**Kick-off: lunar rover building set**

Our client sells toys under its own brand, online only. It wants a building set for children of eight and up: a four-wheeled lunar carrier with a crane, and a mining rover, a sample capsule and a small scout to go with it. Most returns in this range come from one missing or broken piece, so the client will post single replacements by letter. Plan for 150,000 sets a year.

**Building**
- Assembled by hand, without tools or glue, and taken apart again the same way.
- No piece longer than 140 mm.
- No batteries.
- Must combine with the bricks children already own: 8 mm grid; pin holes 4.9 mm with counterbores 6.2 mm wide and 0.8 mm deep; cross axles 4.8 mm across with 1.8 mm arms; studs 4.8 mm wide and 1.7 mm high.

**Size**
- With mining rover and capsule aboard and everything stowed, the carrier fits a shelf space of 350 x 220 x 160 mm.
- The whole set weighs under 1 kg.

**Play**
- The carrier turns round within a 750 mm circle on a table.
- With one wheel on a 30 mm block, all four wheels stay supported and the loads stay aboard.
- The crane lifts 0.1 kg. It takes the mining rover or the capsule off the carrier, sets it on the floor clear of the wheels, and stays where the child leaves it.
- The mining rover's tool reaches the floor and opens wide enough for a 10 mm sample.
- The capsule opens, and the carrier has solar panels that open and stow.
- The wheels grip a polished wooden floor.

**Abuse and safety**
- A child leans on the middle of the carrier with 50 N.
- EN 71-1 and ASTM F963 apply.

## Design

**What the loads come to**

The crane sees 1 N at its hook. The hand on the deck is far larger: 50 N is 25 N per axle and 12.5 N per wheel. Each crane axis must hold its load unattended, and without batteries every axis is turned by fingers.

To set the mining rover down beside the carrier, the hook must pass the wheel hubs, 98 mm from the centreline, plus half the rover's width, 29 mm. The crane stands at the tail, 88 mm behind the middle, so that both load platforms fit between the wheels. The reach needed abreast of the platforms is √(88² + 127²) = 155 mm.

**Turning inside 750 mm**

The wheelbase is 192 mm and the wheels lock at 23.8°. With front steering alone the turning centre lies 192 / tan 23.8° = 435 mm out, and the outer wheel sweeps a circle of over 1.1 m. Steering the rear wheels the opposite way halves that radius to 218 mm and brings the circle to about 670 mm.

One long shaft does it. An 8-tooth pinion at each end moves a toothed track rod, and both rods lie on the inner side of their axles, so the two pairs steer against each other. The pinion's 4 mm radius on 16 mm steering arms gives 4 to 1. A low knob at the tail turns the shaft.

The track rods are as long as the kingpin spacing, so left and right wheels stay parallel. At full lock they should stand at about 31° and 19°, so the tyres scrub. I accept that in a pushed toy.

**Four wheels on uneven ground**

A rigid chassis lifts a wheel. With one pivoting axle the wheels stay down, but the body leans fully with the fixed axle: asin(30/152) = 11.4° on the block. I let both axles swing about the steering shaft and tie them through four ball-jointed links to a rocker on each side. One axle can then only roll against the other, and the body takes the mean, 5.7°. Each axle has 6.6°, enough for a 34 mm block.

The pinion sits on the axis of swing, so full rock steers the wheels by only 4 × 0.115 / 16 rad, or 1.7°. Locators standing 8 mm above the deck keep the loads on their platforms.

**A frame in short lengths**

The steering shaft is 248 mm long, too long for the post, so it is three axles with two joiners. The spine is 15-hole beams of 119.6 mm, the longest pieces in the set, extended by splice beams to bulkheads beyond each axle.

Under the 50 N hand, taking all the load through the shaft, its bending moment is 25 × 40 × 16 / 56 = 286 N mm. On a section modulus of 7 mm³ that is 41 N/mm² in acetal. The ABS axle beam, weakened by its 6.2 mm counterbores, sees 12.5 × 52 / 21 = 31 N/mm² at the hole 24 mm from its middle. Both are below yield, about 65 N/mm² in acetal and 40 in ABS, but not by enough to skip a test: the carrier's own weight adds up to a sixth, and the hole's edge more.

**A crane that folds and holds**

A fixed arm of the needed length would run into the nose. So the boom is 128 mm long and stops short of it, and a 61 mm jib folds underneath. Together they reach 189 mm. A cord and winch would be simpler, but the cord would tangle. Instead a fork hangs plumb from a smooth pin and takes a 10.2 mm ball on each load. The ball must rise 3.4 mm to pass the claws, so it can't roll out.

At full reach the load gives 0.98 N × 0.189 m = 0.19 N m, and the crane's own weight adds an estimated 0.08. A friction joint that held this would be stiff to move, so a worm drives a 24-tooth wheel:

- Tooth force: 0.27 N m / 12 mm = 22 N.
- Knob torque: 22 × 4 × tan 19.5° = 31 N mm in the thread and 22 × 0.2 × 3.4 = 15 N mm at the thrust bush, at a friction of 0.2. That is about 7 N at the knob's rim.
- Boom axle: the torque leaves the wheel to both sides, so 135 × 1.8 / 15 = 16 N/mm² in shear. The tooth force bends it by at most 11 × 16 / 7 = 25, together 37 against a yield of about 65.
- Holding: the worm locks above a friction of 0.125 × cos 25° = 0.11. Dry acetal on PA6 is usually near 0.2.

A second worm, an inner shaft and a bevel pair move the jib at 18.7 to 1.

The turntable bears on a rim of about 27 mm radius, so the crane tries to lift its hub with (270 − 2 × 27) / 27 = 8 N. Two square-backed barbs hold it; ramped backs could drop the carrier when a child picks it up by its crane. They snap over a ledge that is open upward, so the mould needs no undercut there. Two need about 15 N to snap on, half of what four would.

Fingers that ended at their barbs couldn't be let go again. So they stand 7 mm above the turntable, fore and aft, where its lugs leave room for a thumb and a forefinger. Each barb must go in 0.35 mm. Pressed 10 mm above its root, a finger with a bending stiffness of 1030 N mm² needs 0.35 × 6 × 1030 / (5.4² × (3 × 10 − 5.4)) = 3 N for that. A ring inside the hub stops the fingers after about 1.5 mm, to spare them a hard squeeze.

The carrier doesn't tip. The load's moment about the wheel line is 0.1 × 113 = 11 kg mm, against roughly 0.7 × (76 − 12) = 45 from the carrier, whose centre of mass the swung-out crane shifts by 12 mm.

**Small machines aboard**

On the mining rover an 8 to 1 worm tips the tool, and its 31 mm drum meets the floor after about 25° of its 30°. A finger lever pushes two toggle links 4.5 mm, which spreads the drum's halves 15 mm apart at the back and 27 mm at the front. A silicone band shuts them. The slider's guide is 28 mm long for a finger up to 20 mm above it, so it jams only at a friction of 28 / (2 × 20) = 0.7.

The solar panels share one yoke, worked by handles under the nose, so they move together over 21 mm of travel. Ribbed spring pins in their hinges hold them.

**Wheels that grip**

A single soft tyre would be fewer pieces. I use 14 hard links snapped into a ring round a sprocket, each with a TPE pad, because a lost pad is then one small replacement.

**About 140 mouldings**

At this volume everything is injection moulded except the band, a bought 26 x 1.4 mm part.

- **ABS** for beams, shells and wheels: it is stiff and holds size. Beams part in their middle plane with 0.7° of draft, and are cored between holes to save mass and avoid sinks. Slides form the crossing holes. Shells have 1.6 mm walls.
- **Acetal** for pins, axles, worms, wheel and track links and the snap-in lifting balls, which must spring or slide dry.
- **PA6** for gears and ball links, and for antennas and whips, which should bend rather than snap to a sharp stub.
- **PC** for lenses and crystals.

Long mouldings shrink unlike each other, so some holes far apart are 0.25 mm longer than wide. Pins have ramped lips that should let go at about 15 N, to be tested; a load hung by its ball pulls on such lips with 1 N at most.

The 6.2 mm counterbore is a problem. In a 7.6 mm beam it leaves a rim of about 0.65 mm, which our moulder can't promise to fill. A 5.7 mm one would leave 0.9 mm, but children's own pins wouldn't seat flush in it. So I keep to 6.2 mm. It is 0.8 mm deep, or 0.7 mm in a beam's sides, which stand 0.1 mm further inside the grid. Our own pins have 5.5 mm collars, and lips to suit that depth.

**Order of building**

Spine and steering shaft come first, then axles, bulkheads and turntable, rockers and links, platforms, nose, crane and wheels. The loads and the scout are built last. The crane lifts off after four stop pins are pulled. There is no wiring.

**Check against the brief**

- Stowed size: met, about 312 x 196 x 137 mm over knobs, hubs and the lifting ball, against 350 x 220 x 160.
- Mass: met on an estimate of 850 g against 1 kg.
- Longest piece: met, 119.6 mm against 140.
- Replacements by letter: open. The thickest piece, the turntable base, measures 23 mm, and the client has yet to say what its letter rate allows.
- No batteries: met.
- Assembly by hand: no tools or glue needed; the forces are to be tested with children, since the turntable needs an estimated 15 N.
- Taking apart by hand: to be tested at the turntable. Its barbed fingers are squeezed free from above once the crane is off, with 3 N each by calculation; whether small hands manage that has to be tried.
- Existing bricks: grid, bores, axles and studs met in size. Counterbores are met in the beams' faces but missed by 0.1 mm of depth in their sides: the beams must become 7.8 mm wide, unless the client agrees to 0.7 mm. Before toolmaking a trial mould has to show which ABS and gating fill the thin rim.
- Turning circle: about 670 mm by geometry, but not shown with tyre scrub. If the inner wheels alone set the path it grows to about 770 mm, so it has to be driven on a table; if it runs wide, the steering arms must be angled and the knuckles' stops set back, so that the inner wheels reach about 31°.
- 30 mm block: met, 34 mm, with the loads held between their locators.
- Crane reach: met, 189 mm against 155.
- Crane lifting and holding 0.1 kg: to be tested. The boom's axle is strong enough by calculation, but worn or greasy worms come closer to slipping.
- Mining tool: reach and opening met; scooping up a sample to be tested.
- Capsule door and solar panels: met, 90° each.
- Floor grip, 50 N hand load, EN 71-1 and ASTM F963: to be tested.

Two weak spots remain. The ball arms under the axles hang 12 mm above the floor, so taller obstacles must go under a wheel. Press fits of 0.03 mm need moulds held to 0.01 mm.

design.py (build123d, millimetres) builds the pieces and their assembly, and ends with product, the parts list, where each made piece names the folder of its shop programs. Part 1 of 3:

FILE: design.py
"""Lunar rover building set: a four-wheel-steered carrier with a crane, a mining rover, a sample capsule and a scout.

Every piece is modelled as it lies in its mould, which opens along z. In the product x points to the tail,
and x = 0 is the middle of the wheelbase.
"""

import math
from collections import defaultdict
from contextlib import contextmanager
from functools import cache
from itertools import pairwise

from build123d import *


# The system's standard faces (Technic grid)
M = 8  # module
WIDE, THICK, THIN = 7.6, 7.8, 3.8
HOLE = 4.9  # pin hole
CBORE, CBORE_DEEP = 6.2, 0.8  # counterbore, which leaves a beam a rim of about 0.65
SEAT = THICK / 2 - CBORE_DEEP  # floor of a counterbore, from the beam's middle
AXLE, ARM = 4.8, 1.8  # cross axle
GRIP = 0.03
THROAT_GRIP = 0.06  # at the narrowest place of a drafted cross hole
PIN_BORE, PIN_SLOT, LIP, COLLAR = 3.1, 1.2, 5.3, 5.5
PIN_SPLIT, BARB_WIDE, BEAD = 6.8, 2.8, 0.15  # acetal prongs so long strain 1.6 % as their lips pass a hole
RELEASE = 30  # the back of every lip and bead is a ramp: a pull of about 15 N cams a pin out again
RIB = 0.15  # a grip pin's prongs stay bent so far in their hole: each end holds about 6 N mm
STUD, STUD_HIGH, PLATE, BRICK, SIDE_STUD_Z = 4.8, 1.7, 3.2, 9.6, 5.6
STUD_LAND, STUD_RELIEF = 1.4, 0.4  # of a diamond stud
LINK_BALL, LIFT_BALL, BALL_CORE = 5.9, 10.2, 3.2
SOCKET, SOCKET_THROAT, SOCKET_SLOT = 6, 5.64, 7  # of a ball link; the slot runs so far into its shank
GAP = 0.1  # each face stands so far inside its module
DRAFT = 0.7
SLOPE = math.tan(math.radians(DRAFT))
SHUT_OFF = 3  # degrees of lean where a piece's edge takes the mould's parting up a step
CORNER = 0.7  # inside radius between two walls, about half their thickness
GATE_ROOM = 0.6  # for the vestige of a gate
COLLAR_FLAT = CBORE / 2 - GATE_ROOM  # from a pin's axis to its gate
PIN_STRETCH = 0.25  # a long hole is so much longer than wide
WALL, RECESS = 1.6, 0.3  # of the panels, and the depth of their seams and sunk fields
POCKET_DEEP, POCKET_RING, POCKET_WIDE = 2.8, 3.75, 5.3  # coring between neighbouring holes
PEG_LONG, PEG_BOSS, PEG_BORE, PEG_FLATS = 7.8, 6.6, 2.6, 4.5
PEG_LIP = 5.2  # the ABS prongs of a peg strain 1.2 %
CATCH = M / 2 + SEAT + GAP / 2  # from a pin's collar to the foot of its lip
PEG_CREST = CATCH + (PEG_LIP - HOLE) / 2 / math.tan(math.radians(RELEASE))

# Gears, module 1
ADDENDUM, DEDENDUM, PRESSURE = 0.75, 0.85, 20  # stub teeth leave a wall round the cross hole
BACKLASH = 0.2  # off each tooth
SPUR_FORM = (ADDENDUM, DEDENDUM, PRESSURE, BACKLASH)
WORM_FORM = (0.7, 0.8, 25, 0.05)  # of worms, their wheels and the racks: at 25 degrees an 8-tooth wheel has a contact ratio of 1.05
PINION_TEETH, ELBOW_TEETH, BOOM_TEETH, SMALL_TEETH, TRACK_TEETH, TURNTABLE_TEETH = 12, 28, 24, 8, 20, 60
WORM_PITCH_R, WORM_LEAD, WORM_TOOTH = 4, math.pi, 1.4
WORM_LONG, THRUST_BUSH = 8.3, 8.25  # a worm, or the bushes so far to each side of it, leave 0.1 of end play between its bearings
RACK_GAPS, RACK_TOOTH, RACK_WIDE = 7, 1.45, 4.4
BEVEL_HEEL = 2  # where the straight band of a double bevel gear ends

# Running gear
AXLE_X, WHEEL_Y, WHEEL_Z = 96, 76, 35.5
SHAFT_Z = 32  # steering shaft, about which both axles rock
JOINED_END = 11 * M / 2 - GATE_ROOM  # of the shaft's middle axle
KINGPIN_Y, STEER_ARM, STEER_STOP = 56, 16, 23
ROCKER_Z, ROCKER_BALL = 24, (72, 40, 56)
ARM_Z, ARM_BALL_Z = 16, 29  # with the axles' balls at this height the arcs of the four hangers cancel and the ring of rockers runs free
HANGER = ROCKER_BALL[2] - ARM_BALL_Z
WHEEL_LINKS, WHEEL_WIDE, RIM_R, PAD_R = 14, 38, 28.4, 36
TREAD_R = RIM_R + 1  # middle of a link's plate
RIM_FLAT = TREAD_R - WALL / 2 - GATE_ROOM  # from a wheel's axis to the gate of its face, under the links
TREAD_HALF = TREAD_R * math.tan(math.pi / WHEEL_LINKS)
PLATFORM_Y, PLATFORM_Z = 56, 48
BELLY_R, BELLY_SAG = 54, 11.7

# Crane
SLEW_X, BOOM_Z, ELBOW_X, JIB_KNOB_X = 88, 96, -40, 56
HOOK_X, HOOK_Z, DECK_TOP = 16, 72, 56 + WIDE / 2
PRONG_R, CLAW_WIDE = 3.85, 4.6
FORK_SEAT, FORK_CLEAR = 28, 1.4  # where a lifting ball lies between the prongs: below the hook's pivot, and ahead of it
KEEPER = 3.4  # a ball must rise so far from its seat to pass over the claws
TURNTABLE_R, HUB_R, HUB_WALL, HUB_BARB, HUB_LEDGE = 28, 10, 1, 0.45, 2.9
HUB_FINGERS, HUB_FINGER, HUB_SLIT = 2, 39, 1.2  # how many, degrees from slit to slit, and a slit's width
HUB_GRIP, HUB_STOP = 7, 7.7  # the fingers stand so far above their barbs, to be squeezed; radius of the ring that stops them

# Nose
POST_X, LAMP_Y, LAMP_Z, RAIL_Z = -136, 24, 92, 80
PANEL_Y, PANEL_Z, PANEL_END = 20, 100, -68  # hinge of a solar panel, and its tail
PANEL_STUDS, PANEL_OUT = 7, 5  # its length, and how far its middle lies outboard of the hinge: the two fold together with 0.6 between them
PANEL_BACK = 2  # thinner than a plate, so that the folded panels fit into their slot
PANEL_DECK = PANEL_Z + M + GAP + PANEL_BACK
CRANK_Y, CRANK_Z, CRANK_D = 10.8, PANEL_DECK + (PLATE - GAP) / 2, 3  # the bar at a panel's front, by which the yoke swings it
YOKE_X, YOKE_THICK, YOKE_TINE, HANDLE_Z = POST_X + M, 7.2, 1.6, 48
HOOD_Z, HOOD_ARC, HOOD_ROLL = 91, (32, 16.8), 7.8  # rim of the hood, its quarter ellipse, and its roll about the hinge
ANTENNA_X, ANTENNA_Y, ANTENNA_FOOT, ANTENNA_RISE = -128, 47, 100, 31
ELBOW_REACH, ELBOW_BEND, ELBOW_SOCKET = 12, 10, 5.5
SHORT_AXLE = 13  # between two blind cross holes

# Mining rover and capsule, about their own middle planes
TRACK_Z, TRACK_X, TRACK_Y, GUIDE = 64, 24, 24, (16, 80)
CHAIN_LINKS, CHAIN_PITCH, CHAIN_HIGH, CHAIN_PIN, CHAIN_MOUTH = 27, 6.15, 4, 1.4, 1.25
TOOL_Z, DRUM_X, DRUM_R = 96, -44, 15.5
JAW_PIVOT, JAW_POST, BRIDGE_X = (8, 16), (-28, 20), 12
TOGGLE_LONG, SLIDER_STROKE = 24, 4.5
TOGGLE_X = JAW_POST[0] + math.sqrt(TOGGLE_LONG**2 - (JAW_POST[1] - M) ** 2)
PUSH_X, LEG_TOP = 4.6, -12.6
PULLEY_R, BAND_D = 3.3, 1.4
CAPSULE_Z, CAPSULE_R, CAPSULE_HALF, DOOR_HINGE = 80, 19.8, 28, (16, 56)
DOOR_PORTS = [(-2 * M, 2 * M), (2 * M, 2 * M)]
WALL_PORTS = [*DOOR_PORTS, *[(x, -2 * M) for x in (-2 * M, 2 * M)]]
CAPSULE_SEAMS, DOME_DEEP, DOME_PORT = (-4, -11), 18, 14
DOOR_WEB = 19.5  # from the door's middle to the foot of the webs that carry its hinge
DOOR_NECK, SILL = 2.8, (20.4, 23, 18)  # the open door lies on a sill: from and to, and half its length

# Scout
SCOUT_AT, SCOUT_R, SCOUT_GROOVE = (-112, 135), 9, (0.5, 1.1)  # the groove round its wheels: depth and half width
WHIP_FOOT, WHIP_TIP, WHIP_BALL = 4.4, 18.2, 1.4
ROCK_CORE = 3
ROCK_FOOT = math.sqrt((LIFT_BALL / 2) ** 2 - (ROCK_CORE - SLOPE) ** 2)  # a rock stands on the rim of its core

# Ranges, each of which ends where two pieces meet
LOCK, ROCK = 23.8, 6.6  # of a knuckle and of an axle, each way
STEERING = round(math.degrees(STEER_ARM * math.sin(math.radians(LOCK)) / (SMALL_TEETH / 2)), 1)  # of the shaft, each way
BOOM_LIFT, JIB_SWING, HOOK_SWING, TOOL_SWING = 92.5, 181.2, 106.5, [-5.5, 30]
YOKE_TRAVEL = [-0.2, 21.1]  # from the handle under the rod's guide to the folded panels against their bearers
UNLOAD = 40  # a load is clear of its platform
TURNS = {"boom": BOOM_TEETH, "jib": SMALL_TEETH * ELBOW_TEETH / PINION_TEETH, "tool": SMALL_TEETH}  # of a knob for one of its axis

X, Y, Z = Vector(1, 0, 0), Vector(0, 1, 0), Vector(0, 0, 1)
ON_FLOOR = (Align.CENTER, Align.CENTER, Align.MIN)
SIDES = (-1, 1)


# Features that many pieces share


def cross(across=AXLE, arm=ARM):
    with BuildSketch() as section:
        Rectangle(across + 1, arm)
        Rectangle(arm, across + 1)
        Circle(across / 2, mode=Mode.INTERSECT)
    return section.sketch


def turned(*profile, axis=Axis.Z):
    """A body of revolution from (radius, place along the axis) corners."""
    with BuildPart() as body:
        with BuildSketch(Plane.XZ if axis == Axis.Z else Plane.YX):
            Polygon(*profile, align=None)
        revolve(axis=axis)
    return body.part


def prism(outline, low, high, angle=DRAFT):
    """The outline at height low, drawn in by the draft on its way to high, which may lie below it."""
    foot = Plane((0, 0, low), X, Z if high > low else -Z)
    with BuildPart() as body:
        extrude((Pos(0, 0, low) * outline).faces(), abs(high - low), dir=foot.z_dir)
        if angle:
            draft([face for face in body.faces() if abs(face.normal_at().Z) < 0.5], foot, angle)
    return body.part


def slab(outline, thick=THICK):
    """The outline on the parting plane, drafted to both sides."""
    with BuildPart() as body:
        add(prism(outline, 0, thick / 2))
        mirror(about=Plane.XY)
    return body.part


def pocket(outline, mouth, floor):
    """Coring from its mouth to its floor, with round inside corners."""
    with BuildPart() as room:
        add(prism(outline, mouth, floor))
        fillet([edge for edge in room.edges() if abs(edge.center().Z - mouth) > GAP], CORNER)
    return room.part


def parting_step(at, way):
    """The plane through that point which looks along way and leans back, so that the mould's halves shut on it without rubbing."""
    return Plane(Vector(at), z_dir=way + Z * math.tan(math.radians(SHUT_OFF)))


def shape_of(*corners):
    with BuildSketch() as outline:
        Polygon(*corners, align=None)
    return outline.sketch


def disc(radius, x=0, y=0):
    with BuildSketch() as outline:
        with Locations((x, y)):
            Circle(radius)
    return outline.sketch


def panel(x0, x1, y0, y1):
    return shape_of((x0, y0), (x1, y0), (x1, y1), (x0, y1))


def eye():
    return slab(disc(WIDE / 2))


@cache
def pin_hole(thick=THICK):
    """Narrowest at the parting plane, with a counterbore for a pin's collar or lip on each face."""
    seat = thick / 2 - CBORE_DEEP
    half = [(HOLE / 2 + seat * SLOPE, seat), (CBORE / 2, seat), (CBORE / 2 + SLOPE, seat + 1), (0, seat + 1)]
    return turned((HOLE / 2, 0), *half, *[(r, -z) for r, z in half[::-1]])


@cache
def long_pin_hole():
    """A pin hole that is stretched along x between its counterbores."""
    with BuildSketch() as mouth:
        SlotCenterToCenter(PIN_STRETCH, HOLE + 2 * SEAT * SLOPE)
    with BuildPart() as core:
        add(prism(mouth.sketch, SEAT, 0))
        add(prism(disc(CBORE / 2 + SLOPE), SEAT + 1, SEAT))
        mirror(about=Plane.XY)
    return core.part


@cache
def cross_core(deep):
    """A blind cross hole from z = 0 down, which grips an axle at its floor."""
    wider = 2 * deep * SLOPE - THROAT_GRIP
    return prism(cross(AXLE + wider, ARM + wider), 0, -deep)


@cache
def cross_hole(thick=THICK):
    with BuildPart() as core:
        with Locations((0, 0, thick / 2 + GAP)):
            add(cross_core(thick / 2 + GAP))
        mirror(about=Plane.XY)
    return core.part


@cache
def side_core(kind, start=0, reach=M / 2):
    """The pin of a slide, along z from start to reach: kind O forms half a pin hole, L half a long one, X a cross hole."""
    if kind == "X":
        return prism(cross(AXLE - GRIP, ARM - GRIP), start, reach, 0)
    if kind == "L":
        with BuildPart() as core:
            with BuildSketch(Plane.XY.offset(start)):
                SlotCenterToCenter(PIN_STRETCH, HOLE, rotation=90)
            extrude(amount=SEAT - start)
            add(prism(disc(CBORE / 2), SEAT, reach, 0))
        return core.part
    return turned((0, start), (HOLE / 2, start), (HOLE / 2, SEAT), (CBORE / 2, SEAT), (CBORE / 2, reach), (0, reach))


@cache
def side_hole(kind):
    with BuildPart() as core:
        add(side_core(kind))
        mirror(about=Plane.XY)
    return core.part


@cache
def waist_pocket(thick):
    with BuildSketch() as waist:
        Rectangle(M / 2, POCKET_WIDE)
        with GridLocations(M, 0, 2, 1):
            Circle(POCKET_RING, mode=Mode.SUBTRACT)
    return prism(waist.sketch, thick / 2, max(thick / 2 - POCKET_DEEP, 0.6))


@cache
def round_end():
    """What is cut away to round a beam's end about a side hole."""
    with BuildPart() as corners:
        Box(M, WIDE + 0.2, M + 1, align=(Align.MIN, Align.CENTER, Align.CENTER))
        Cylinder(THICK / 2, 2 * M, rotation=(90, 0, 0), mode=Mode.SUBTRACT)
    return corners.part


# Beams, bent beams, frames and cross blocks: runs of cells on the grid.
# o pin hole and + cross hole through the faces, O and X the same through the sides, - a cell that its run leaves unbored.
# L is a side hole made long along its run, where pins far apart join two pieces that shrink unlike.


def row(pattern, x=0, y=0, step=(M, 0)):
    return [(Vector(x + i * step[0], y + i * step[1]), kind) for i, kind in enumerate(pattern)]


def column(pattern, x=0, y=0):
    return row(pattern, x, y, (0, M))


def frame(long, short):
    x, y = (len(long) - 1) * M / 2, (len(short) - 1) * M / 2
    return [row(long, -x, -y), row(long, -x, y), column(short, -x, -y), column(short, x, -y)]


def side_holes(runs):
    """Each side hole's place and kind, and the ways along it from which a slide can reach it."""
    cells = [at for run in runs for at, _ in run]
    for run in runs:
        across = Z.cross(run[-1][0] - run[0][0]).normalized()
        for at, kind in run:
            if kind in "OLX":
                ways = [w for w in (across, -across) if not any((c - at).dot(w) > 1 and (c - at).cross(w).length < CBORE for c in cells)]
                yield at, kind, ways


def lattice(runs, thick=THICK, web=None):
    cells = [at for run in runs for at, _ in run]
    tips = [(end[0], (end[0] - inner[0]).normalized()) for run in runs for end, inner in ((run[0], run[1]), (run[-1], run[-2])) if end[1] in "OX" and cells.count(end[0]) == 1]
    with BuildSketch() as outline:
        for run in runs:
            SlotCenterPoint((run[0][0] + run[-1][0]) / 2, run[-1][0], WIDE)
        if web:
            add(web)
        for at, out in tips:
            with Locations(at + out * (M / 4)):
                Rectangle(M / 2, WIDE, rotation=math.degrees(math.atan2(out.Y, out.X)))
        for at, kind, ways in side_holes(runs):
            if kind in "OL" and len(ways) == 1:  # an open groove takes the lip where no slide can form a counterbore
                with Locations(at - ways[0] * (SEAT + 0.5)):
                    Rectangle(1, CBORE, rotation=math.degrees(math.atan2(ways[0].Y, ways[0].X)), mode=Mode.SUBTRACT)
    face = outline.face()
    with BuildPart() as piece:
        add(prism(Face(face.outer_wire()), 0, thick / 2))
        for window in face.inner_wires():
            add(prism(Face(window), thick / 2, 0), mode=Mode.SUBTRACT)
        faced = [at for run in runs for at, kind in run if kind in "o+"]
        pockets = [Plane((a + b) / 2, b - a, Z) * waist_pocket(thick) for run in runs for (a, _), (b, _) in pairwise(run) if a in faced and b in faced]
        if pockets:
            add(pockets, mode=Mode.SUBTRACT)
        mirror(about=Plane.XY)
        bores = [Pos(at) * (pin_hole if kind == "o" else cross_hole)(thick) for run in runs for at, kind in run if kind in "o+"]
        bores += [Plane(at, Z, ways[0]) * side_hole(kind) for at, kind, ways in side_holes(runs)]
        add(bores, mode=Mode.SUBTRACT)
        for at, out in tips:
            add(Plane(at, out, Z) * round_end(), mode=Mode.SUBTRACT)
    return piece.part


RUNS = {
    **{f"beam {n}": [row("o" * n)] for n in (2, 3, 5, 7, 11, 13, 15)},
    "ball arm": [row("OoOoO"), row("-o", 3 * M, 0, (0, ARM_BALL_Z - ARM_Z))],
    "cross beam 11": [row("oOoOoOoOoOo")],
    "axle beam": [row("oooOoLoOoLoOooo")],
    "bulkhead": [row("oOooo")],
    "nose bearer": [row("oOOoo")],
    "cross block": [row("+O")],
    "locator": [row("oX")],
    "cross block 3": [row("oOo")],
    "lever 2": [row("+o")],
    "lever 7": [row("+oooooo")],
    "turret sill": [row("+ooo+o")],
    "rail post": [row("+ooO")],
    "bent beam 2x4": [row("oooo"), column("-o")],
    "bent beam 3x3": [row("ooo"), column("-o+")],
    "bent beam 3x5": [row("ooooo"), column("-oo")],
    "tee beam": [row("ooo"), column("-oo", M)],
    "dogleg": [row("oo"), [(Vector(M, 0), "-"), (Vector(2 * M, M / 2), "o"), (Vector(3 * M, M), "o")]],
    "nose keel": [row("ooXoo"), column("-o", 4 * M)],
    "boom root": [row("oooo"), row("oooo", 0, 2 * M), column("-+-", 3 * M)],
    "boom tip": [row("oooo"), row("oooo", 0, 2 * M), column("-o-", 3 * M)],
    "boom spine": [row("OoOoOoOo"), column("oo-oo", 7 * M, -2 * M)],
    "jib bracket": [row("ooooo"), column("-o+"), column("o-", 2 * M, -M), column("o-", 4 * M, -M)],
    "jib beam": [row("oOoOoOO")],
    "hook shank": [row("ooo", M, M), column("o-", M), row("o-")],
    "platform frame": frame("oOoLoOoLoOo", "-OoOoO-"),
    "cheek bearer": [row("oo"), row("oo", 0, 3 * M), column("-oo-")],
    "capsule frame": frame("ooOOOoo", "-oXo-"),
    "track frame": [row("o+ooo+o"), column("-oo", 5 * M)],
    "tool frame": [row("oooX-"), column("o---o", 3 * M + JAW_PIVOT[0], -2 * M), column("ooo", 3 * M + BRIDGE_X, -M)],
    "bridge": [row("oo", 0, -M), row("oo", 0, M), column("-o-", 0, -M)],
    "rod guide": [row("oooooo"), column("-O", 2 * M), column("-O", 5 * M)],
    "push lever": [row("+oo"), column("-oo", 2 * M)],
}
THIN_RUNS = {"lift lever": [row("+oo+")], "toggle link": [row("oooo")]}
SHIELD_RUNS = [row("+o+"), column("-o", 2 * M)]
PRONG_RUNS = [row("ooo")]
TIE_RUNS = [row("-ooo-")]
RACK_RUNS = [row("oooooo---oooooo", -KINGPIN_Y)]
BASE_RUNS = [row("ooooooooo"), *[column("o-o", x, -M) for x in (0, 8 * M)], *[column("-oO", x) for x in (3 * M, 5 * M)]]
MAST_RUNS = [row("o+"), column("-o", M)]


def make_beam_2():
    return lattice(RUNS["beam 2"])


def make_beam_3():
    return lattice(RUNS["beam 3"])


def make_beam_5():
    return lattice(RUNS["beam 5"])


def make_beam_7():
    return lattice(RUNS["beam 7"])


def make_beam_11():
    return lattice(RUNS["beam 11"])


def make_beam_13():
    return lattice(RUNS["beam 13"])


def make_beam_15():
    return lattice(RUNS["beam 15"])


def make_ball_arm():
    return lattice(RUNS["ball arm"])


def make_cross_beam_11():
    return lattice(RUNS["cross beam 11"])


def make_axle_beam():
    return lattice(RUNS["axle beam"])


def make_bulkhead():
    return lattice(RUNS["bulkhead"])


def make_nose_bearer():
    return lattice(RUNS["nose bearer"])


def make_cross_block():
    return lattice(RUNS["cross block"])


def make_locator():
    with BuildPart() as locator:
        add(lattice(RUNS["locator"]))
        with Locations((M, 0)):
            add(cross_windows(90), mode=Mode.SUBTRACT)
    return locator.part


def make_cross_block_3():
    return lattice(RUNS["cross block 3"])


def make_lever_2():
    return lattice(RUNS["lever 2"])


def make_lever_7():
    return lattice(RUNS["lever 7"])


def make_turret_sill():
    return lattice(RUNS["turret sill"])


def make_rail_post():
    return lattice(RUNS["rail post"])


def make_bent_beam_2x4():
    return lattice(RUNS["bent beam 2x4"])


def make_bent_beam_3x3():
    return lattice(RUNS["bent beam 3x3"])


def make_bent_beam_3x5():
    return lattice(RUNS["bent beam 3x5"])


def make_tee_beam():
    return lattice(RUNS["tee beam"])


def make_dogleg():
    return lattice(RUNS["dogleg"])


def make_nose_keel():
    return lattice(RUNS["nose keel"])


def make_boom_root():
    return lattice(RUNS["boom root"])


def make_boom_tip():
    return lattice(RUNS["boom tip"])


def make_boom_spine():
    return lattice(RUNS["boom spine"])


def make_jib_bracket():
    return lattice(RUNS["jib bracket"])


def make_jib_beam():
    return lattice(RUNS["jib beam"])


def make_hook_shank():
    return lattice(RUNS["hook shank"])


def make_platform_frame():
    return lattice(RUNS["platform frame"])


def make_cheek_bearer():
    return lattice(RUNS["cheek bearer"])


def make_capsule_frame():
    return lattice(RUNS["capsule frame"])


def make_track_frame():
    return lattice(RUNS["track frame"])


def make_tool_frame():
    x = 3 * M + JAW_PIVOT[0]
    with BuildPart() as piece:
        add(lattice(RUNS["tool frame"]))
        add([prism(panel(x - 2.4, x, -11.6, 11.6), s * THICK / 2, s * (THICK / 2 - POCKET_DEEP)) for s in SIDES], mode=Mode.SUBTRACT)
    return piece.part


def make_bridge():
    return lattice(RUNS["bridge"])


def make_rod_guide():
    return lattice(RUNS["rod guide"])


def make_push_lever():
    return lattice(RUNS["push lever"])


def make_lift_lever():
    return lattice(THIN_RUNS["lift lever"], THIN)


def make_toggle_link():
    return lattice(THIN_RUNS["toggle link"], THIN)


def make_ring():
    with BuildPart() as ring:
        add(eye())
        add(pin_hole(), mode=Mode.SUBTRACT)
    return ring.part


def make_boom_tie():
    """Thin between its two eyes, where the heel of the folded fork swings past.."""
    middle = (THICK - THIN) / 2
    with BuildPart() as tie:
        with Locations((0, 0, middle)):
            add(lattice(TIE_RUNS, THIN))
        for x in (0, 4 * M):
            add(prism(disc(WIDE / 2, x), middle, -THICK / 2))
            add(Pos(x, 0) * pin_hole(), mode=Mode.SUBTRACT)
    return tie.part


def make_lamp_bracket():
    """Pin holes for the nose post, and ahead of them cross holes for the front rail and the lamp."""
    with BuildSketch() as outline:
        SlotCenterToCenter(2 * M, WIDE, rotation=90)
        with Locations((-M + 1, (LAMP_Z - RAIL_Z) / 2)):
            Rectangle(M + 1.8, LAMP_Z - RAIL_Z + WIDE)
    with BuildPart() as bracket:
        add(slab(outline.sketch))
        with Locations((0, -M), (0, 0), (0, M)):
            add(pin_hole(), mode=Mode.SUBTRACT)
        with Locations((-M + 0.4, (LAMP_Z - RAIL_Z) / 2)):
            add(pin_hole(), mode=Mode.SUBTRACT)
        for y in (0, LAMP_Z - RAIL_Z):
            add(Plane((-M, y, 0), Z, -X) * side_core("X", -M / 2), mode=Mode.SUBTRACT)
    return bracket.part


def make_capsule_base():
    near, far, half = SILL
    with BuildPart() as base:
        add(lattice(BASE_RUNS))
        add(prism(panel(4 * M - half, 4 * M + half, near, far), -THICK / 2, -DOOR_NECK / 2 - GAP))
        add([prism(panel(x - 2, x + 2, 2 * M + 3, near + 0.6), 0, -THICK / 2) for x in (3 * M, 5 * M)])
    return base.part


def make_track_shield():
    """A bent lever with an arched web, between the gears of a track."""
    with BuildSketch() as web:
        with BuildLine():
            ThreePointArc((-2.4, 2.6), (6, 9.2), (2 * M, M + 3.6))
            Polyline((2 * M, M + 3.6), (2 * M, 0), (0, 0), (-2.4, 2.6))
        make_face()
    hollow = shape_of((1.6, 3.9), (2 * M - 3.9, 3.9), (2 * M - 3.9, M + 1.8), (6.6, 7.8))
    with BuildPart() as shield:
        add(lattice(SHIELD_RUNS, web=web.sketch))
        add([prism(hollow, s * M / 2, s * 0.8) for s in SIDES], mode=Mode.SUBTRACT)
    return shield.part


# Pins, axles and bushes, along x


def ramp(high):
    """The length of the back of a lip."""
    return high / math.tan(math.radians(RELEASE))


def barbs(catch, high, rib, foot):
    """A lip on the crowns of two prongs, at +y and -y, with a ramp on both sides. Its lead-in runs out at foot (radius, length); a rib may rise toward it."""
    crest, top, end = HOLE / 2 + high, catch + ramp(high - rib), catch + foot[1]
    before = [(2, catch - 5.5), (HOLE / 2 - 0.1, catch - 5.5), (HOLE / 2 + rib, catch)] if rib else [(2, catch - ramp(HOLE / 2 - 2))]
    with BuildPart() as crowns:
        add(turned(*before, (crest, top), (crest, top + 0.1), (foot[0], end), (2, end), axis=Axis.X))
        Box(6 * M, M, BARB_WIDE, mode=Mode.INTERSECT)
    return crowns.part


def pin_end(long, d=HOLE + GRIP, start=0.7, rib=0):
    """A split tube whose lips snap out behind the beam. A long one is split crosswise; a window lets the beads for its first beam sink."""
    r, tip, turn = d / 2, long - GAP, (90 if long > M else 0, 0, 0)
    with BuildPart() as end:
        add(turned((0, start), (r, start), (r, tip - 0.4), (r - 0.15, tip), (PIN_BORE / 2, tip), (PIN_BORE / 2 - (long - start) * SLOPE, start + 0.3), (0, start + 0.3), axis=Axis.X))
        add(barbs(long - M + CATCH, (LIP - HOLE) / 2 + rib, rib, (2.3, 0.75)), rotation=turn)
        if long > M:
            add(barbs(CATCH, BEAD + rib / 2, rib / 2, (2.4, 1.9)))
            with Locations((M - PIN_SPLIT, 0)):
                Box(1.4 * M, PIN_SLOT, M, align=(Align.MIN, Align.CENTER, Align.CENTER), mode=Mode.SUBTRACT)
        with Locations((long, 0)):
            Box(2 * PIN_SPLIT, PIN_SLOT, M, rotation=turn, mode=Mode.SUBTRACT)
    return end.part


def collared_pin(back, d=HOLE + GRIP, rib=0):
    with BuildPart() as pin:
        Cylinder(COLLAR / 2, 1.5, rotation=(0, 90, 0))
        add(pin_end(M, d, rib=rib))
        add(pin_end(back, d, rib=rib), rotation=(0, 0, 180))
        with Locations((0, COLLAR_FLAT)):
            Box(1.6, M, M, align=(Align.CENTER, Align.MIN, Align.CENTER), mode=Mode.SUBTRACT)
    return pin.part


def shank(start, end):
    """A length of cross axle with lead-ins."""
    with BuildPart() as rod:
        extrude(Plane.YZ.offset(start) * cross(), end - start)
        add(turned((0, start), (AXLE / 2 - 0.5, start), (AXLE / 2 + 0.1, start + 0.6), (AXLE / 2 + 0.1, end - 0.6), (AXLE / 2 - 0.5, end), (0, end), axis=Axis.X), mode=Mode.INTERSECT)
    return rod.part


def axle(modules):
    return shank(GAP - modules * M / 2, modules * M / 2 - GAP)


def stop_axle(long):
    """Its head lies from x = 0 in a counterbore."""
    with BuildPart() as rod:
        add(shank(-long, -GAP))
        with Locations((-(CBORE_DEEP + GAP) / 2, 0)):
            Cylinder(COLLAR / 2, CBORE_DEEP - GAP, rotation=(0, 90, 0))
    return rod.part


def make_axle_2():
    return axle(2)


def make_axle_3():
    return axle(3)


def make_axle_4():
    return axle(4)


def make_axle_5():
    return axle(5)


def make_axle_6():
    return axle(6)


def make_axle_7():
    return axle(7)


def make_axle_8():
    return axle(8)


def make_axle_9():
    return axle(9)


def make_axle_10():
    return axle(10)


def make_axle_11():
    """Each end stops short in its joiner, clear of the next axle."""
    return shank(-JOINED_END, JOINED_END)


def make_axle_12():
    return axle(12)


def make_stop_axle_2():
    return stop_axle(2 * M)


def make_stop_axle_3():
    return stop_axle(3 * M)


def make_stop_axle_4():
    return stop_axle(4 * M)


def make_wheel_axle():
    return stop_axle(WHEEL_WIDE)


def make_short_axle():
    return shank(-SHORT_AXLE / 2, SHORT_AXLE / 2)


def make_friction_pin():
    return collared_pin(M)


def make_smooth_pin():
    return collared_pin(M, AXLE)


def make_long_pin():
    return collared_pin(2 * M)


def make_grip_pin():
    return collared_pin(M, rib=RIB)


def make_long_smooth_pin():
    return collared_pin(2 * M, AXLE)


def axle_pin(d, stub=M - GAP, long=M):
    with BuildPart() as pin:
        add(shank(-stub, 0.7))
        with Locations((0.4, 0)):
            Cylinder(COLLAR / 2, 0.8, rotation=(0, 90, 0))
        add(pin_end(long, d))
    return pin.part


def make_axle_pin():
    return axle_pin(HOLE + GRIP)


def make_smooth_axle_pin():
    return axle_pin(AXLE)


def make_long_axle_pin():
    return axle_pin(HOLE + GRIP, ELBOW_SOCKET - GAP, 2 * M)


def make_ball_pin():
    with BuildPart() as pin:
        Cylinder(COLLAR / 2, 1.5, rotation=(0, 90, 0))
        add(pin_end(M), rotation=(0, 0, 180))
        with Locations((1.5, 0)):
            Cylinder(1.6, 2, rotation=(0, 90, 0))
        with Locations((M / 2, 0)):
            Sphere(LINK_BALL / 2, rotation=(0, 90, 0))
        with Locations((M / 2 + 1.5, 0)):
            Cylinder(0.9, 5, rotation=(0, 90, 0), mode=Mode.SUBTRACT)  # cores the ball
    return pin.part


def spool(long, start=None):
    """A bush along x, before its cross hole is bored: two flanges and a waist."""
    a = -long / 2 if start is None else start
    b, rim, waist = a + long, WIDE / 2 - GAP, WIDE / 2 - 0.5
    return turned((0, a), (rim, a), (rim, a + 1.1), (waist, a + 1.3), (waist, b - 1.3), (rim, b - 1.1), (rim, b), (0, b), axis=Axis.X)


def bored(body, start, end):
    with BuildPart() as piece:
        add(body)
        add(Plane.YZ * side_core("X", start, end), mode=Mode.SUBTRACT)
    return piece.part


def cross_windows(turn=0):
    """A slot over each of two arms of a lying cross hole, which lets its wall spring."""
    with BuildSketch() as slot:
        SlotOverall(4.4, PIN_SLOT, rotation=turn)
    return [prism(slot.sketch, s * M / 2, s * 1.5) for s in SIDES]


def make_bush():
    with BuildPart() as bush:
        add(bored(spool(THICK), -M, M))
        add(cross_windows(), mode=Mode.SUBTRACT)
    return bush.part


def make_half_bush():
    return bored(spool(THIN), -M, M)


def bushed_pin(rib=0):
    with BuildPart() as pin:
        add(bored(spool(THICK, GAP), 1.5, M))
        add(pin_end(2 * M, start=-0.2, rib=rib), rotation=(0, 0, 180))
    return pin.part


def make_stop_pin():
    return bushed_pin()


def make_door_grip_pin():
    return bushed_pin(RIB)


def make_band_pulley():
    half, rim = THIN / 2, PULLEY_R + 1.1
    return bored(turned((0, -half), (rim, -half), (rim, -0.9), (PULLEY_R, -0.75), (PULLEY_R, 0.75), (rim, 0.9), (rim, half), (0, half), axis=Axis.X), -M, M)


def tube(start, end):
    return turned((0, start), (WIDE / 2 - 0.2, start), (WIDE / 2 - 0.2, end), (0, end), axis=Axis.X)


def make_sleeve():
    return bored(tube(GAP - M / 2, M / 2 - GAP), -M, M)


def make_axle_joiner():
    return bored(tube(GAP - M, M - GAP), -M, M)


def connector(hole):
    """A cross hole in each end, and a third hole across the middle."""
    with BuildPart() as piece:
        add(bored(bored(tube(GAP - 1.5 * M, 1.5 * M - GAP), 3.8, 2 * M), -2 * M, -3.8))
        add(eye())
        add(hole, mode=Mode.SUBTRACT)
    return piece.part


def make_tee_connector():
    return connector(pin_hole())


def make_cross_connector():
    return connector(cross_hole())


def make_side_rail():
    with BuildPart() as rail:
        add(bored(tube(GAP - 1.5 * M, 2.5 * M - GAP), -2 * M, -3.8))
        add(shank(2.4 * M, 2.5 * M + ELBOW_SOCKET - GAP))
        with Locations((0, 0), (2 * M, 0)):
            add(eye())
        add(cross_hole(), mode=Mode.SUBTRACT)
        with Locations((2 * M, 0)):
            add(pin_hole(), mode=Mode.SUBTRACT)
        with BuildSketch(mode=Mode.PRIVATE) as slot:
            with Locations((M, 0)):
                SlotOverall(M, 2.6)
        add(prism(slot.sketch, -M / 2, 2), mode=Mode.SUBTRACT)  # cored from behind
    return rail.part


def elbow_core():
    """A blind cross hole along z, with a well in its floor for the vestige on an axle's end.."""
    with BuildPart() as core:
        add(side_core("X", -2 * M, ELBOW_SOCKET))
        add(prism(disc(1.1), ELBOW_SOCKET, ELBOW_SOCKET + GATE_ROOM, 15))
    return core.part


def make_elbow():
    """Its mouths lie at (reach, 0) and (0, reach), and look along -y and -x."""
    straight = ELBOW_REACH - ELBOW_BEND
    with BuildPart() as elbow:
        with BuildSketch(Plane.XZ.offset(-straight)):
            with Locations((ELBOW_REACH, 0)):
                Circle(WIDE / 2)
        revolve(axis=Axis((straight, straight, 0), Z), revolution_arc=90)
        for mouth in (Plane((ELBOW_REACH, 0, 0), X, Y), Plane((0, ELBOW_REACH, 0), Y, X)):
            with BuildSketch(mouth.offset(GAP)):
                Circle(WIDE / 2)
            extrude(amount=straight - GAP)
            add(mouth * elbow_core(), mode=Mode.SUBTRACT)
        with BuildSketch(mode=Mode.PRIVATE) as slot:
            SlotArc(CenterArc((straight, straight), ELBOW_BEND, 38, 14), 2.8)
        add(prism(slot.sketch, -M / 2, 2), mode=Mode.SUBTRACT)  # cored from below
    return elbow.part


def make_hanger():
    """Each socket holds its ball by a lip on either flank, and is slotted into the shank so that the flanks spring apart."""
    socket, throat, half, lip = SOCKET / 2, SOCKET_THROAT / 2, 2, 3
    edge = math.sqrt(socket**2 - throat**2)
    with BuildSketch() as plan:
        with Locations((0, 0), (HANGER, 0)):
            Circle(4.2)
    with BuildSketch() as shank_plan:
        with Locations((HANGER / 2, 0)):
            Rectangle(HANGER, 3.6)
    with BuildPart() as relief:
        Cylinder(socket + 0.05, 2 * half)
        Box(lip, M, M, mode=Mode.SUBTRACT)
    with BuildPart() as link:
        extrude(plan.sketch, half, both=True)
        extrude(shank_plan.sketch, 1.3, both=True)
        with Locations((0, 0), (HANGER, 0)):
            Sphere(socket, mode=Mode.SUBTRACT)
            add(turned((0, -half), (socket + 0.15, -half), (throat, -edge - 0.1), (throat, edge + 0.1), (socket + 0.15, half), (0, half)), mode=Mode.SUBTRACT)
            add(relief.part, mode=Mode.SUBTRACT)
        with BuildSketch():
            for x, way in ((0, 1), (HANGER, -1)):
                SlotCenterPoint((x + way * (socket + SOCKET_SLOT) / 2, 0), (x + way * socket, 0), PIN_SLOT)
        extrude(amount=half, both=True, mode=Mode.SUBTRACT)
    return link.part


def make_rock():
    with BuildPart() as rock:
        Sphere(LIFT_BALL / 2)
        add(prism(disc(ROCK_CORE), -LIFT_BALL / 2, 2.4), mode=Mode.SUBTRACT)  # cored from below
    return rock.part


def make_crystal():
    """Three pointed prongs on a round foot, along y."""
    with BuildPart() as crystal:
        add(turned((0, 0), (3.4, 0), (3.4, 4.5), (0, 4.5), axis=Axis.X), rotation=(0, 0, 90))
        for lean, long in ((-24, 11), (0, 15), (24, 11)):
            with Locations(Location((0, 1), 90 + lean)):
                add(turned((0, 1), (1.5, 1), (1.6, long - 1.6), (0.6, long), (0, long), axis=Axis.X))
        add(Plane((0, 0, 0), X, Y) * turned((0, 0), (STUD / 2, 0), (STUD / 2, 3), (0, 3)), mode=Mode.SUBTRACT)
    return crystal.part


def stem(start, ball):
    """A neck along x that ends in the lifting ball."""
    foot = ball - LIFT_BALL / 2
    with BuildPart() as neck:
        add(turned((0, start), (3.2, start), (3.2, start + 3), (2.1, foot - 1), (2.1, foot + 1), (0, foot + 1), axis=Axis.X))
        with Locations((ball, 0)):
            Sphere(LIFT_BALL / 2, rotation=(0, 90, 0))
        add(Plane.YZ * prism(disc(BALL_CORE / 2), ball + LIFT_BALL / 2, ball - BALL_CORE), mode=Mode.SUBTRACT)
        with BuildSketch(mode=Mode.PRIVATE) as flute:
            with Locations(((start + foot) / 2 - 0.3, 0)):
                SlotOverall(foot - start - 3, 1.6)
        add([prism(flute.sketch, s * 3.4, s * 0.6) for s in SIDES], mode=Mode.SUBTRACT)
    return neck.part


def make_ball_mast():
    """Its two legs guide the slider, hold it down with their shoulders, and snap into the tool frame."""
    shoulder = -M - 0.2
    with BuildPart() as mast:
        add(lattice(MAST_RUNS))
        with Locations((M, 0)):
            add(stem(M + 3.2, 3 * M), rotation=(0, 0, 90))
        with Locations(*[Location((x, -2 * M), -90) for x in (0, M)]):
            add(pin_end(M, start=LEG_TOP))
            add(turned((2, LEG_TOP - 0.2), (3.4, LEG_TOP - 0.2), (3.4, shoulder), (COLLAR / 2, shoulder), (COLLAR / 2, 0.75), (2, 0.75), axis=Axis.X))
    return mast.part


def make_ball_post():
    with BuildPart() as post:
        add(slab(panel(-WIDE / 2, WIDE / 2, -THICK / 2, THICK / 2)))
        add(stem(3, 2 * M), rotation=(0, 0, 90))
        with Locations(Location((0, -M / 2), -90)):
            add(pin_end(M, start=-0.3))
        add(pin_hole(), mode=Mode.SUBTRACT)
    return post.part


def make_prong():
    """Its round nose is one rail of the fork's seat, and takes the claw's axle."""
    root = CBORE / 2 + GAP
    with BuildPart() as prong:
        add(lattice(PRONG_RUNS))
        with Locations(Plane((2 * M, 0, 0), X, -Y)):
            add(turned((0, root), (PRONG_R, root), (PRONG_R, 1.5 * M - GAP), (0, 1.5 * M - GAP)))
            add(side_core("X", M / 2, 2 * M), mode=Mode.SUBTRACT)
    return prong.part


def make_claw():
    """Its blade bulges toward its twin's, at +y, so that a ball's neck passes between them and the ball does not."""
    with BuildSketch() as blade:
        with BuildLine():
            Line((0, 3.2), (2.2, 4.7))
            ThreePointArc((2.2, 4.7), (2.9, 4.8), (3.5, 4.5))
            ThreePointArc((3.5, 4.5), (7, 2.2), (11, 0.8))
            Line((11, 0.8), (10.6, -1))
            ThreePointArc((10.6, -1), (6.6, 0), (3, 1.2))
            Line((3, 1.2), (0, 3.2))
        make_face()
    with BuildPart() as claw:
        add(eye())
        add(slab(blade.sketch, CLAW_WIDE))
        add(cross_hole(), mode=Mode.SUBTRACT)
    return claw.part


# Gears


def polar(radius, angle):
    return (radius * math.cos(angle), radius * math.sin(angle))


def half_gap(teeth, radius, pressure=PRESSURE, backlash=BACKLASH):
    """Half the angle between two involute flanks at that radius."""
    alpha = math.radians(pressure)
    there = math.acos(min(1, teeth / 2 * math.cos(alpha) / radius))
    return (math.pi / 2 + backlash) / teeth - (math.tan(alpha) - alpha) + (math.tan(there) - there)


def tooth_gap(teeth):
    """One gap on the x axis, open past the tips."""
    r = teeth / 2
    radii = (r - DEDENDUM, r - 0.1, r + ADDENDUM + 0.1)
    flank = [polar(radius, half_gap(teeth, radius)) for radius in radii]
    flank.append((r + 2, flank[-1][1]))
    return [(x, -y) for x, y in flank] + flank[::-1]


def toothed(teeth, first=0.5, form=SPUR_FORM):
    """A spur gear's outline; the first gap lies so many pitches from the x axis."""
    r, (addendum, dedendum, *flank_form) = teeth / 2, form
    radii = (r - dedendum, r, r + addendum)
    middles = [2 * math.pi * (first + i) / teeth for i in range(teeth)]
    flanks = [[polar(radius, middle + s * half_gap(teeth, radius, *flank_form)) for radius in radii[::s]] for middle in middles for s in SIDES]
    edges = [Edge.make_three_point_arc(*flank) for flank in flanks]
    edges += [Edge.make_line(a[-1], b[0]) for a, b in pairwise(flanks + flanks[:1])]
    return Face(Wire(edges))


def double_bevel(teeth, mate, inside, first):
    """Straight teeth in the middle and a bevel on each face, for a mate at right angles."""
    r, cone = teeth / 2, math.atan2(teeth, mate)
    apex, virtual = Vector(0, 0, BEVEL_HEEL + mate / 2), teeth / math.cos(cone)
    up = Vector(math.cos(cone), 0, math.sin(cone))
    heel = [Vector(r, y, BEVEL_HEEL) + up * (x - virtual / 2) for x, y in tooth_gap(virtual)]
    gap = Solid.make_loft([Wire.make_polygon([apex + (p - apex) * f for p in heel]) for f in (0.7, 1.12)], ruled=True)
    tip = Vector(r, 0, BEVEL_HEEL) + up * ADDENDUM
    toe = apex + (tip - apex) * max(0.8, (apex.Z - THICK / 2) / (apex.Z - tip.Z))
    with BuildPart() as gear:
        extrude(toothed(teeth, first), THICK / 2, dir=Z)
        add(turned((0, 0), (r + 1, 0), (r + 1, BEVEL_HEEL - 0.3), (tip.X, tip.Z), (toe.X, toe.Z), *inside, (0, THICK / 2)), mode=Mode.INTERSECT)
        with PolarLocations(0, teeth, 360 * first / teeth):
            add(gap, mode=Mode.SUBTRACT, clean=False)
        mirror(about=Plane.XY)
        add(cross_hole(), mode=Mode.SUBTRACT, clean=False)
    return gear.part


def make_knob_gear():
    return double_bevel(PINION_TEETH, ELBOW_TEETH, [], 0.5)


def make_elbow_gear():
    return double_bevel(ELBOW_TEETH, PINION_TEETH, [(11, 3), (10.9, 0.9), (WIDE / 2, 0.9), (WIDE / 2 - GAP, THICK / 2)], 0)


SMALL_GATE = Location((*polar(2.7, math.pi / 4), THICK / 2 - GATE_ROOM), 45)  # between two arms of the cross hole


def make_small_gear():
    with BuildPart() as gear:
        extrude(toothed(SMALL_TEETH, form=WORM_FORM), THICK / 2, both=True)
        with Locations(SMALL_GATE):  # one tooth stops short of the face, and the gate is sunk there
            Box(M / 2 + 1, 2.2, 1, align=ON_FLOOR, mode=Mode.SUBTRACT)
        add(cross_hole(), mode=Mode.SUBTRACT)
    return gear.part


def make_boom_gear():
    with BuildPart() as gear:
        extrude(toothed(BOOM_TEETH, form=WORM_FORM), THIN / 2, both=True)
        add([prism(disc(9.9), s * THIN / 2, s * WALL / 2) for s in SIDES], mode=Mode.SUBTRACT)
        add(eye())
        with PolarLocations(7, 4, 45):
            Cylinder(HOLE / 2, M, mode=Mode.SUBTRACT)
        add(cross_hole(), mode=Mode.SUBTRACT)
    return gear.part


def make_track_gear():
    with BuildSketch() as web:
        add(toothed(TRACK_TEETH, 0))
        Circle(7.6, mode=Mode.SUBTRACT)
        Circle(4.1)
        with PolarLocations(4, 3, 60):
            Circle(1.7)
        with PolarLocations(5.6, 3, 60):
            Rectangle(4.6, 1.4)
    with BuildPart() as gear:
        extrude(web.sketch, 1.8, both=True)
        add(eye())
        add(cross_hole(), mode=Mode.SUBTRACT)
    return gear.part

def make_worm():
    """Single start, right hand; in its middle plane the thread points along +y."""
    addendum, dedendum, pressure, _ = WORM_FORM
    tip, root, flank = WORM_PITCH_R + addendum, WORM_PITCH_R - dedendum, math.tan(math.radians(pressure))
    turn = lambda r: 2 * math.pi * (WORM_TOOTH / 2 - (r - WORM_PITCH_R) * flank) / WORM_LEAD
    radii = [tip + (root - tip) * i / 6 for i in range(7)]
    with BuildSketch() as section:
        with BuildLine():
            ThreePointArc(polar(tip, -turn(tip)), (tip, 0), polar(tip, turn(tip)))
            ThreePointArc(polar(root, turn(root)), (-root, 0), polar(root, -turn(root)))
            for s in SIDES:
                Spline(*[polar(r, s * turn(r)) for r in radii])
        make_face()
    half = Solid.extrude_linear_with_rotation(section.face(), (0, 0, 0), (0, 0, WORM_LEAD / 2), 180)
    end = WORM_LONG / 2
    with BuildPart() as worm:
        add([Plane.YZ * Pos(0, 0, i * WORM_LEAD / 2) * Rot(0, 0, 180 * i) * half for i in range(-3, 3)], clean=False)
        add(turned((0, -end), (root + 0.3, -end), (tip + 0.3, 1.2 - end), (tip + 0.3, end - 1.2), (root + 0.3, end), (0, end), axis=Axis.X), mode=Mode.INTERSECT, clean=False)
        add(Plane.YZ * side_core("X", -M, M), mode=Mode.SUBTRACT, clean=False)
    return worm.part


def make_rack():
    """The track rod, with teeth under its middle.."""
    addendum, dedendum, pressure, _ = WORM_FORM
    line, half = SMALL_TEETH / 2 - M, RACK_GAPS * math.pi / 2 + 0.6
    gap = lambda z: (math.pi - RACK_TOOTH) / 2 + (line - z) * math.tan(math.radians(pressure))
    root, past = line + dedendum, line - addendum - GAP
    with BuildPart() as rack:
        add(lattice(RACK_RUNS))
        add(prism(panel(-half, half, -RACK_WIDE / 2, RACK_WIDE / 2), -SEAT, line - addendum))
        with BuildSketch(Plane.XZ):
            with GridLocations(math.pi, 0, RACK_GAPS, 1):
                Polygon((-gap(past), past), (gap(past), past), (gap(root), root), (-gap(root), root), align=None)
        extrude(amount=M, both=True, mode=Mode.SUBTRACT)
        add(prism(panel(-1.5 * M + 0.4, 1.5 * M - 0.4, WALL - WIDE / 2, WIDE / 2 - WALL), M / 2, root + WALL), mode=Mode.SUBTRACT)
    return rack.part


def lug(side):
    """Three pin holes along y, standing on z = -M / 2; grooves take the lips on the side toward the middle."""
    with BuildSketch() as outline:
        Rectangle(3 * M - 0.4, WIDE)
        with Locations(*[(x, -side * (SEAT + 0.4)) for x in (-M, 0, M)]):
            Rectangle(CBORE, 1, mode=Mode.SUBTRACT)
    with BuildPart() as block:
        add(prism(outline.sketch, -M / 2 - 0.2, THICK / 2))
        for x in (-M, 0, M):
            add(Plane((x, 0, 0), Z, side * Y) * side_core("O", -M / 2), mode=Mode.SUBTRACT)
    return block.part


def make_turntable_top():
    """Its teeth lie on z = 0. It rides on its rim and rib; the barbs of the base's hub snap over the ledge in its middle, which is open upward."""
    bore, deck, under = HUB_R + GAP, 4.1, -2.2
    hub = [(bore + 1.25, deck), (bore + 1.2, HUB_LEDGE), (bore, HUB_LEDGE), (bore + 0.03, 0), (bore + 0.6, -1.6), (bore + 2.3, -1.6), (bore + 2.4, HUB_LEDGE)]
    rib = [(22, HUB_LEDGE), (22.1, under), (23.5, under), (23.6, HUB_LEDGE)]
    with BuildPart() as top:
        add(turned(*hub, *rib, (26.4, HUB_LEDGE), (26.5, under), (TURNTABLE_R, under), (TURNTABLE_R, 0), (TURNTABLE_R - GAP, deck)))
        fillet([edge for edge in top.edges().filter_by(GeomType.CIRCLE) if abs(edge.arc_center.Z - HUB_LEDGE) < GAP and edge.radius > bore + 1], CORNER)
        add([Pos(0, s * 2 * M, M) * lug(s) for s in SIDES])
        extrude(Pos(0, 0, -1.4) * Face(toothed(TURNTABLE_TEETH).outer_wire(), [disc(TURNTABLE_R - 0.5).wire()]), 2.8, dir=Z)
    return top.part


def make_turntable_base():
    """Its disc lies on z = 0, its lugs hang under it. Its hub is slit into barbed fingers, and between them guides for the top's bore. Squeezed above the top, the fingers let it go."""
    catch, inner = M / 2 + HUB_LEDGE, HUB_R - HUB_WALL
    top = catch + 1 + HUB_GRIP
    with BuildPart() as finger:
        with BuildSketch(Plane.XZ.rotated((0, 0, -HUB_FINGER / 2))):
            Polygon((inner + GAP, catch), (HUB_R + HUB_BARB, catch), (HUB_R + HUB_BARB, catch + 0.15), (HUB_R, catch + 1), (HUB_R - GAP, top), (inner + 2 * GAP, top), align=None)
        revolve(axis=Axis.Z, revolution_arc=HUB_FINGER)
    with BuildPart() as base:
        add(turned((3, 0), (TURNTABLE_R, 0), (TURNTABLE_R, WALL), (HUB_R, WALL), (HUB_R, catch), (inner + GAP, catch), (inner, WALL), (3, WALL)))
        add(turned((HUB_STOP - 1.4, WALL - GAP), (HUB_STOP + 0.13, WALL - GAP), (HUB_STOP, top - 3), (HUB_STOP - 1.2, top - 3)))
        with PolarLocations(0, HUB_FINGERS):
            add(finger.part)
        for s in SIDES:
            with PolarLocations(HUB_R, HUB_FINGERS, s * HUB_FINGER / 2):
                add(prism(panel(-2, 1, -HUB_SLIT / 2, HUB_SLIT / 2), top + GAP, WALL), mode=Mode.SUBTRACT)
            add(Plane((0, s * M, -M / 2 - GAP), -X, -Z) * lug(s))
    return base.part


# Wheels and steering


def make_tread_link():
    """Bars at its leading edge, hooks at its trailing edge, and between them a gap for the sprocket's tooth."""
    half, edge, bar = WHEEL_WIDE / 2, TREAD_HALF - 0.5, 0.9
    with BuildSketch() as plate:
        RectangleRounded(2 * edge, WHEEL_WIDE, 0.8)
        with Locations((TREAD_HALF, 0), (-TREAD_HALF, 0)):
            Rectangle(3, 25.6, mode=Mode.SUBTRACT)
        with Locations((-TREAD_HALF + 1, 0)):
            Rectangle(2, 25)
            Rectangle(1, 7, align=(Align.MAX, Align.CENTER), mode=Mode.SUBTRACT)
        with Locations((-TREAD_HALF, 0)):
            Rectangle(3, 7, mode=Mode.SUBTRACT)
        with Locations((-TREAD_HALF, M), (-TREAD_HALF, -M)):
            Rectangle(4.6, 4, mode=Mode.SUBTRACT)
        with Locations((0, M), (0, -M)):
            Circle(STUD / 2, mode=Mode.SUBTRACT)
    with BuildPart() as link:
        extrude(plate.sketch, WALL / 2, both=True)
        with Locations(*[(x, s * (half - 3), WALL / 2) for x in (-4, 0, 4) for s in SIDES]):
            Box(1.3, 6, 1, align=ON_FLOOR)
        for s in SIDES:
            with Locations(Plane((-TREAD_HALF, s * M, 0), X, Y)):
                Cylinder(bar, 9)
            with Locations(Plane((TREAD_HALF, s * M, 0), X, Y)):
                Cylinder(2, 3.6)
                Cylinder(bar + GAP, 4, mode=Mode.SUBTRACT)
            with Locations((TREAD_HALF, s * M, -2)):
                Box(2 * bar - 0.24, 4, 4, mode=Mode.SUBTRACT)
    return link.part


def make_pad():
    with BuildSketch() as foot:
        SlotOverall(23, WIDE, rotation=90)
    high, stud = PAD_R - TREAD_R - WALL / 2, STUD / 2 + 0.1
    with BuildPart() as pad:
        add(prism(foot.sketch, 0, 1.8, 2))
        add(prism(offset(foot.sketch, -0.07, mode=Mode.PRIVATE), 1.8, high, 25))
        with Locations((0, M), (0, -M)):  # the studs are squeezed by 0.2, and their beads swell behind the link's plate
            add(turned((0, 0), (stud, 0), (stud, -WALL), (stud + 0.25, -WALL - 0.2), (stud - 0.3, -2.8), (0, -2.8)))
    return pad.part


def make_sprocket():
    rim, half = TREAD_R - WALL / 2 - GAP, THICK / 2
    with BuildPart() as sprocket:
        add(turned((0, 0), (rim, 0), (rim - 0.05, half), (rim - 1.5, half), (rim - 1.6, 0.8), (20, 0.8), (19.9, 2.4), (18.7, 2.4), (18.6, 0.8), (WIDE / 2, 0.8), (WIDE / 2 - GAP, half), (0, half)))
        with PolarLocations(0, WHEEL_LINKS, 180 / WHEEL_LINKS):
            add(prism(shape_of((rim - 1, -1.3), (rim + 2, -0.9), (rim + 2, 0.9), (rim - 1, 1.3)), 0, 2.8, 0))
        mirror(about=Plane.XY)
        add(cross_hole(), mode=Mode.SUBTRACT)
    return sprocket.part


def leaf_window(half, high):
    """Symmetric about the x axis, from its straight end to its round tip; it flares upward, so the spokes have round shoulders."""
    outward = math.copysign(1, half[-1][0] - half[0][0])
    with BuildPart() as window:
        for z, flare in ((-0.2, 0), (high / 2, 0.15), (high + 0.2, 0.55)):
            side = [(x - (outward * flare / 2 if i == 0 else 0), y + flare) for i, (x, y) in enumerate(half[:-1])]
            with BuildSketch(Plane.XY.offset(z)):
                with BuildLine():
                    edge = Spline(*side, (half[-1][0] + outward * flare, 0), *[(x, -y) for x, y in side[::-1]])
                    Line(edge @ 0, edge @ 1)
                make_face()
        loft()
    return window.part


def make_wheel_face():
    """Six spokes that fork twice; the lattice stands on z = 0."""
    lattice_high, inner = 3.6, RIM_R - WALL
    rim = inner + 0.4
    onion = leaf_window([(11.6, 2.7), (13.6, 4), (16, 4.5), (18.4, 3.5), (20.3, 1.8), (21.7, 0.7), (22.2, 0)], lattice_high)
    fork = leaf_window([(rim, 3.75), (24, 3), (21, 1.9), (18.7, 0.8), (18, 0)], lattice_high)
    drop = leaf_window([(rim, 1.5), (24.6, 1.4), (22.4, 1), (21.5, 0)], lattice_high)
    notch = leaf_window([(rim, 1.6), (25.6, 1), (24.6, 0)], lattice_high)
    with BuildPart() as face:
        Cylinder(inner + 1.2, lattice_high, align=ON_FLOOR)
        with PolarLocations(0, 6):
            add([onion, notch, Rot(0, 0, 12.6) * drop, Rot(0, 0, -12.6) * drop, Rot(0, 0, 30) * fork], mode=Mode.SUBTRACT)
        with PolarLocations(M, 6, 30):
            add(prism(disc(HOLE / 2 + 0.05), lattice_high, 0), mode=Mode.SUBTRACT)
        add(turned((inner, 0), (inner + 0.05, -1), (RIM_R - 0.05, -1), (RIM_R, 0), (RIM_R - GAP, 5.4), (inner + GAP, 5.4)))
        add(prism(panel(RIM_FLAT - M * SLOPE, RIM_R + 1, -M, M), M, -M), mode=Mode.SUBTRACT)
        add(prism(disc(WIDE / 2), 0, -THICK))
        with Locations((0, 0, -THICK)):
            add(cross_core(THICK), rotation=(180, 0, 0), mode=Mode.SUBTRACT)
        with Locations((0, 0, lattice_high)):
            add(cross_core(lattice_high), mode=Mode.SUBTRACT)
    return face.part


def make_hub_disc():
    with BuildPart() as hub:
        add(turned((0, 0), (4, 0), (4.1, 1.5), (10.8, 0), (12, 0), (12, 1.1), (4, 3), (3.8, 6.2), (0, 6.2)))
        with Locations((0, 0, 6.2)):
            add(cross_core(6.2), mode=Mode.SUBTRACT)
    return hub.part


def make_knuckle():
    """The kingpin is z, the wheel lies toward +y. The mouth's flanks meet the axle beam at full lock.."""
    bearing, web_in, web_out, lean = WHEEL_Z - SHAFT_Z, 4.2, 7.4, math.radians(STEER_STOP)
    touch = Vector(polar(WIDE / 2 + GAP, lean))
    lip = touch + Vector(math.sin(lean), -math.cos(lean)) * 6.5
    wing = [(3, web_in), (touch.X, touch.Y), (lip.X, lip.Y), (STEER_ARM, -3), (STEER_ARM, 3), (3, web_out)]
    with BuildSketch() as cheek:
        Circle(WIDE / 2)
        Rectangle(WIDE, web_out, align=(Align.CENTER, Align.MIN))
    with BuildPart() as knuckle:
        add(prism(panel(-WIDE / 2, WIDE / 2, web_in, web_out), 0, M + 1))
        add(prism(panel(-WIDE / 2, WIDE / 2, web_in, web_out), 0, -5))
        add(prism(cheek.sketch, M + GAP, 1.5 * M - GAP))
        add(prism(cheek.sketch, -M / 2 - GAP, GAP - M))
        for s in SIDES:
            extrude(shape_of(*[(s * x, y) for x, y in wing[::s]]), 1.3, both=True)
            with Locations((s * STEER_ARM, 0)):
                add(eye())
                add(cross_hole(), mode=Mode.SUBTRACT)
        with Locations((0, 0, 1.5 * M)):
            add(cross_core(M / 2), mode=Mode.SUBTRACT)
        with Locations((0, 0, -M)):
            add(cross_core(M / 2), rotation=(180, 0, 0), mode=Mode.SUBTRACT)
        with Locations(Plane((0, web_in, bearing), X, Y)):
            add(turned((0, 1), (WIDE / 2 - GAP, 1), (WIDE / 2 - 0.2, 11.7), (0, 11.7)))
            add(turned((0, -1), (CBORE / 2, -1), (CBORE / 2, CBORE_DEEP), (HOLE / 2, CBORE_DEEP), (HOLE / 2 + GAP, 12), (0, 12)), mode=Mode.SUBTRACT)
    return knuckle.part


# Curved panels: a wall of elliptic section along x, trimmed to a plan, with hollow pegs that snap into pin holes


def vault(arc, inset=0, lean=0):
    with BuildPart() as body:
        with BuildSketch(Plane.YZ.rotated((0, -lean, 0))):
            Ellipse(arc[0] - inset, arc[1] - inset)
        extrude(amount=120, both=True)
    return body.part


@cache
def peg():
    """It hangs from z = 0; two barbs under its flats snap out behind the beam, and have a ramp to let go by."""
    foot, crest = CATCH - ramp((HOLE - PEG_FLATS) / 2), PEG_CREST
    with BuildPart() as barbs:
        with BuildSketch(Plane.YZ):
            Polygon(*[(s * y, -z) for s in SIDES for y, z in ((PEG_FLATS / 2, foot), (PEG_LIP / 2, crest), (PEG_LIP / 2, PEG_LONG))[::s]], align=None)
        extrude(amount=0.8, both=True)
        add(turned((0, 0), (PEG_LIP / 2, 0), (PEG_LIP / 2, -crest - 0.1), (PEG_FLATS / 2 + GAP, -PEG_LONG), (0, -PEG_LONG)), mode=Mode.INTERSECT)
    with BuildPart() as tube:
        add(prism(disc(HOLE / 2 + M / 2 * SLOPE), 0, -PEG_LONG))
        Box(M, PEG_FLATS, 3 * M, mode=Mode.INTERSECT)
        add(barbs.part)
        add(prism(panel(-3, 3, -PIN_SLOT / 2, PIN_SLOT / 2), -PEG_LONG, -1.5), mode=Mode.SUBTRACT)
    return tube.part


def shell(arc, plan, floor=0, pegs=(), seat=0, lean=0):
    top = arc[1] + M
    with BuildPart() as skin:
        add(prism(plan, floor, top))
        add(vault(arc, 0, lean), mode=Mode.INTERSECT)
        add(vault(arc, WALL, lean), mode=Mode.SUBTRACT)
        for x, y in pegs:
            with BuildPart(mode=Mode.PRIVATE) as boss:
                add(prism(disc(PEG_BOSS / 2 + (top - seat) * SLOPE, x, y), top, seat))
                add(vault(arc, 0.4, lean), mode=Mode.INTERSECT)
            add(boss.part)
            add(Pos(x, y, seat) * peg())
            with BuildPart(mode=Mode.SUBTRACT):
                add([vault(arc, WALL, lean), prism(disc(2, x, y), seat - M, seat - 1)])
                add(prism(disc(PEG_BORE / 2, x, y), seat - PEG_LONG, top), mode=Mode.INTERSECT)
    return skin.part


def sunk_field(arc, plan, deep=RECESS, lean=0):
    """What is taken off a panel's face within that plan."""
    with BuildPart() as skim:
        add(prism(plan, arc[1] + M, 0))
        add(vault(arc, deep, lean), mode=Mode.SUBTRACT)
    return skim.part


def other_hand(piece):
    with BuildPart() as twin:
        add(mirror(piece, Plane.XZ, mode=Mode.PRIVATE))
    return twin.part
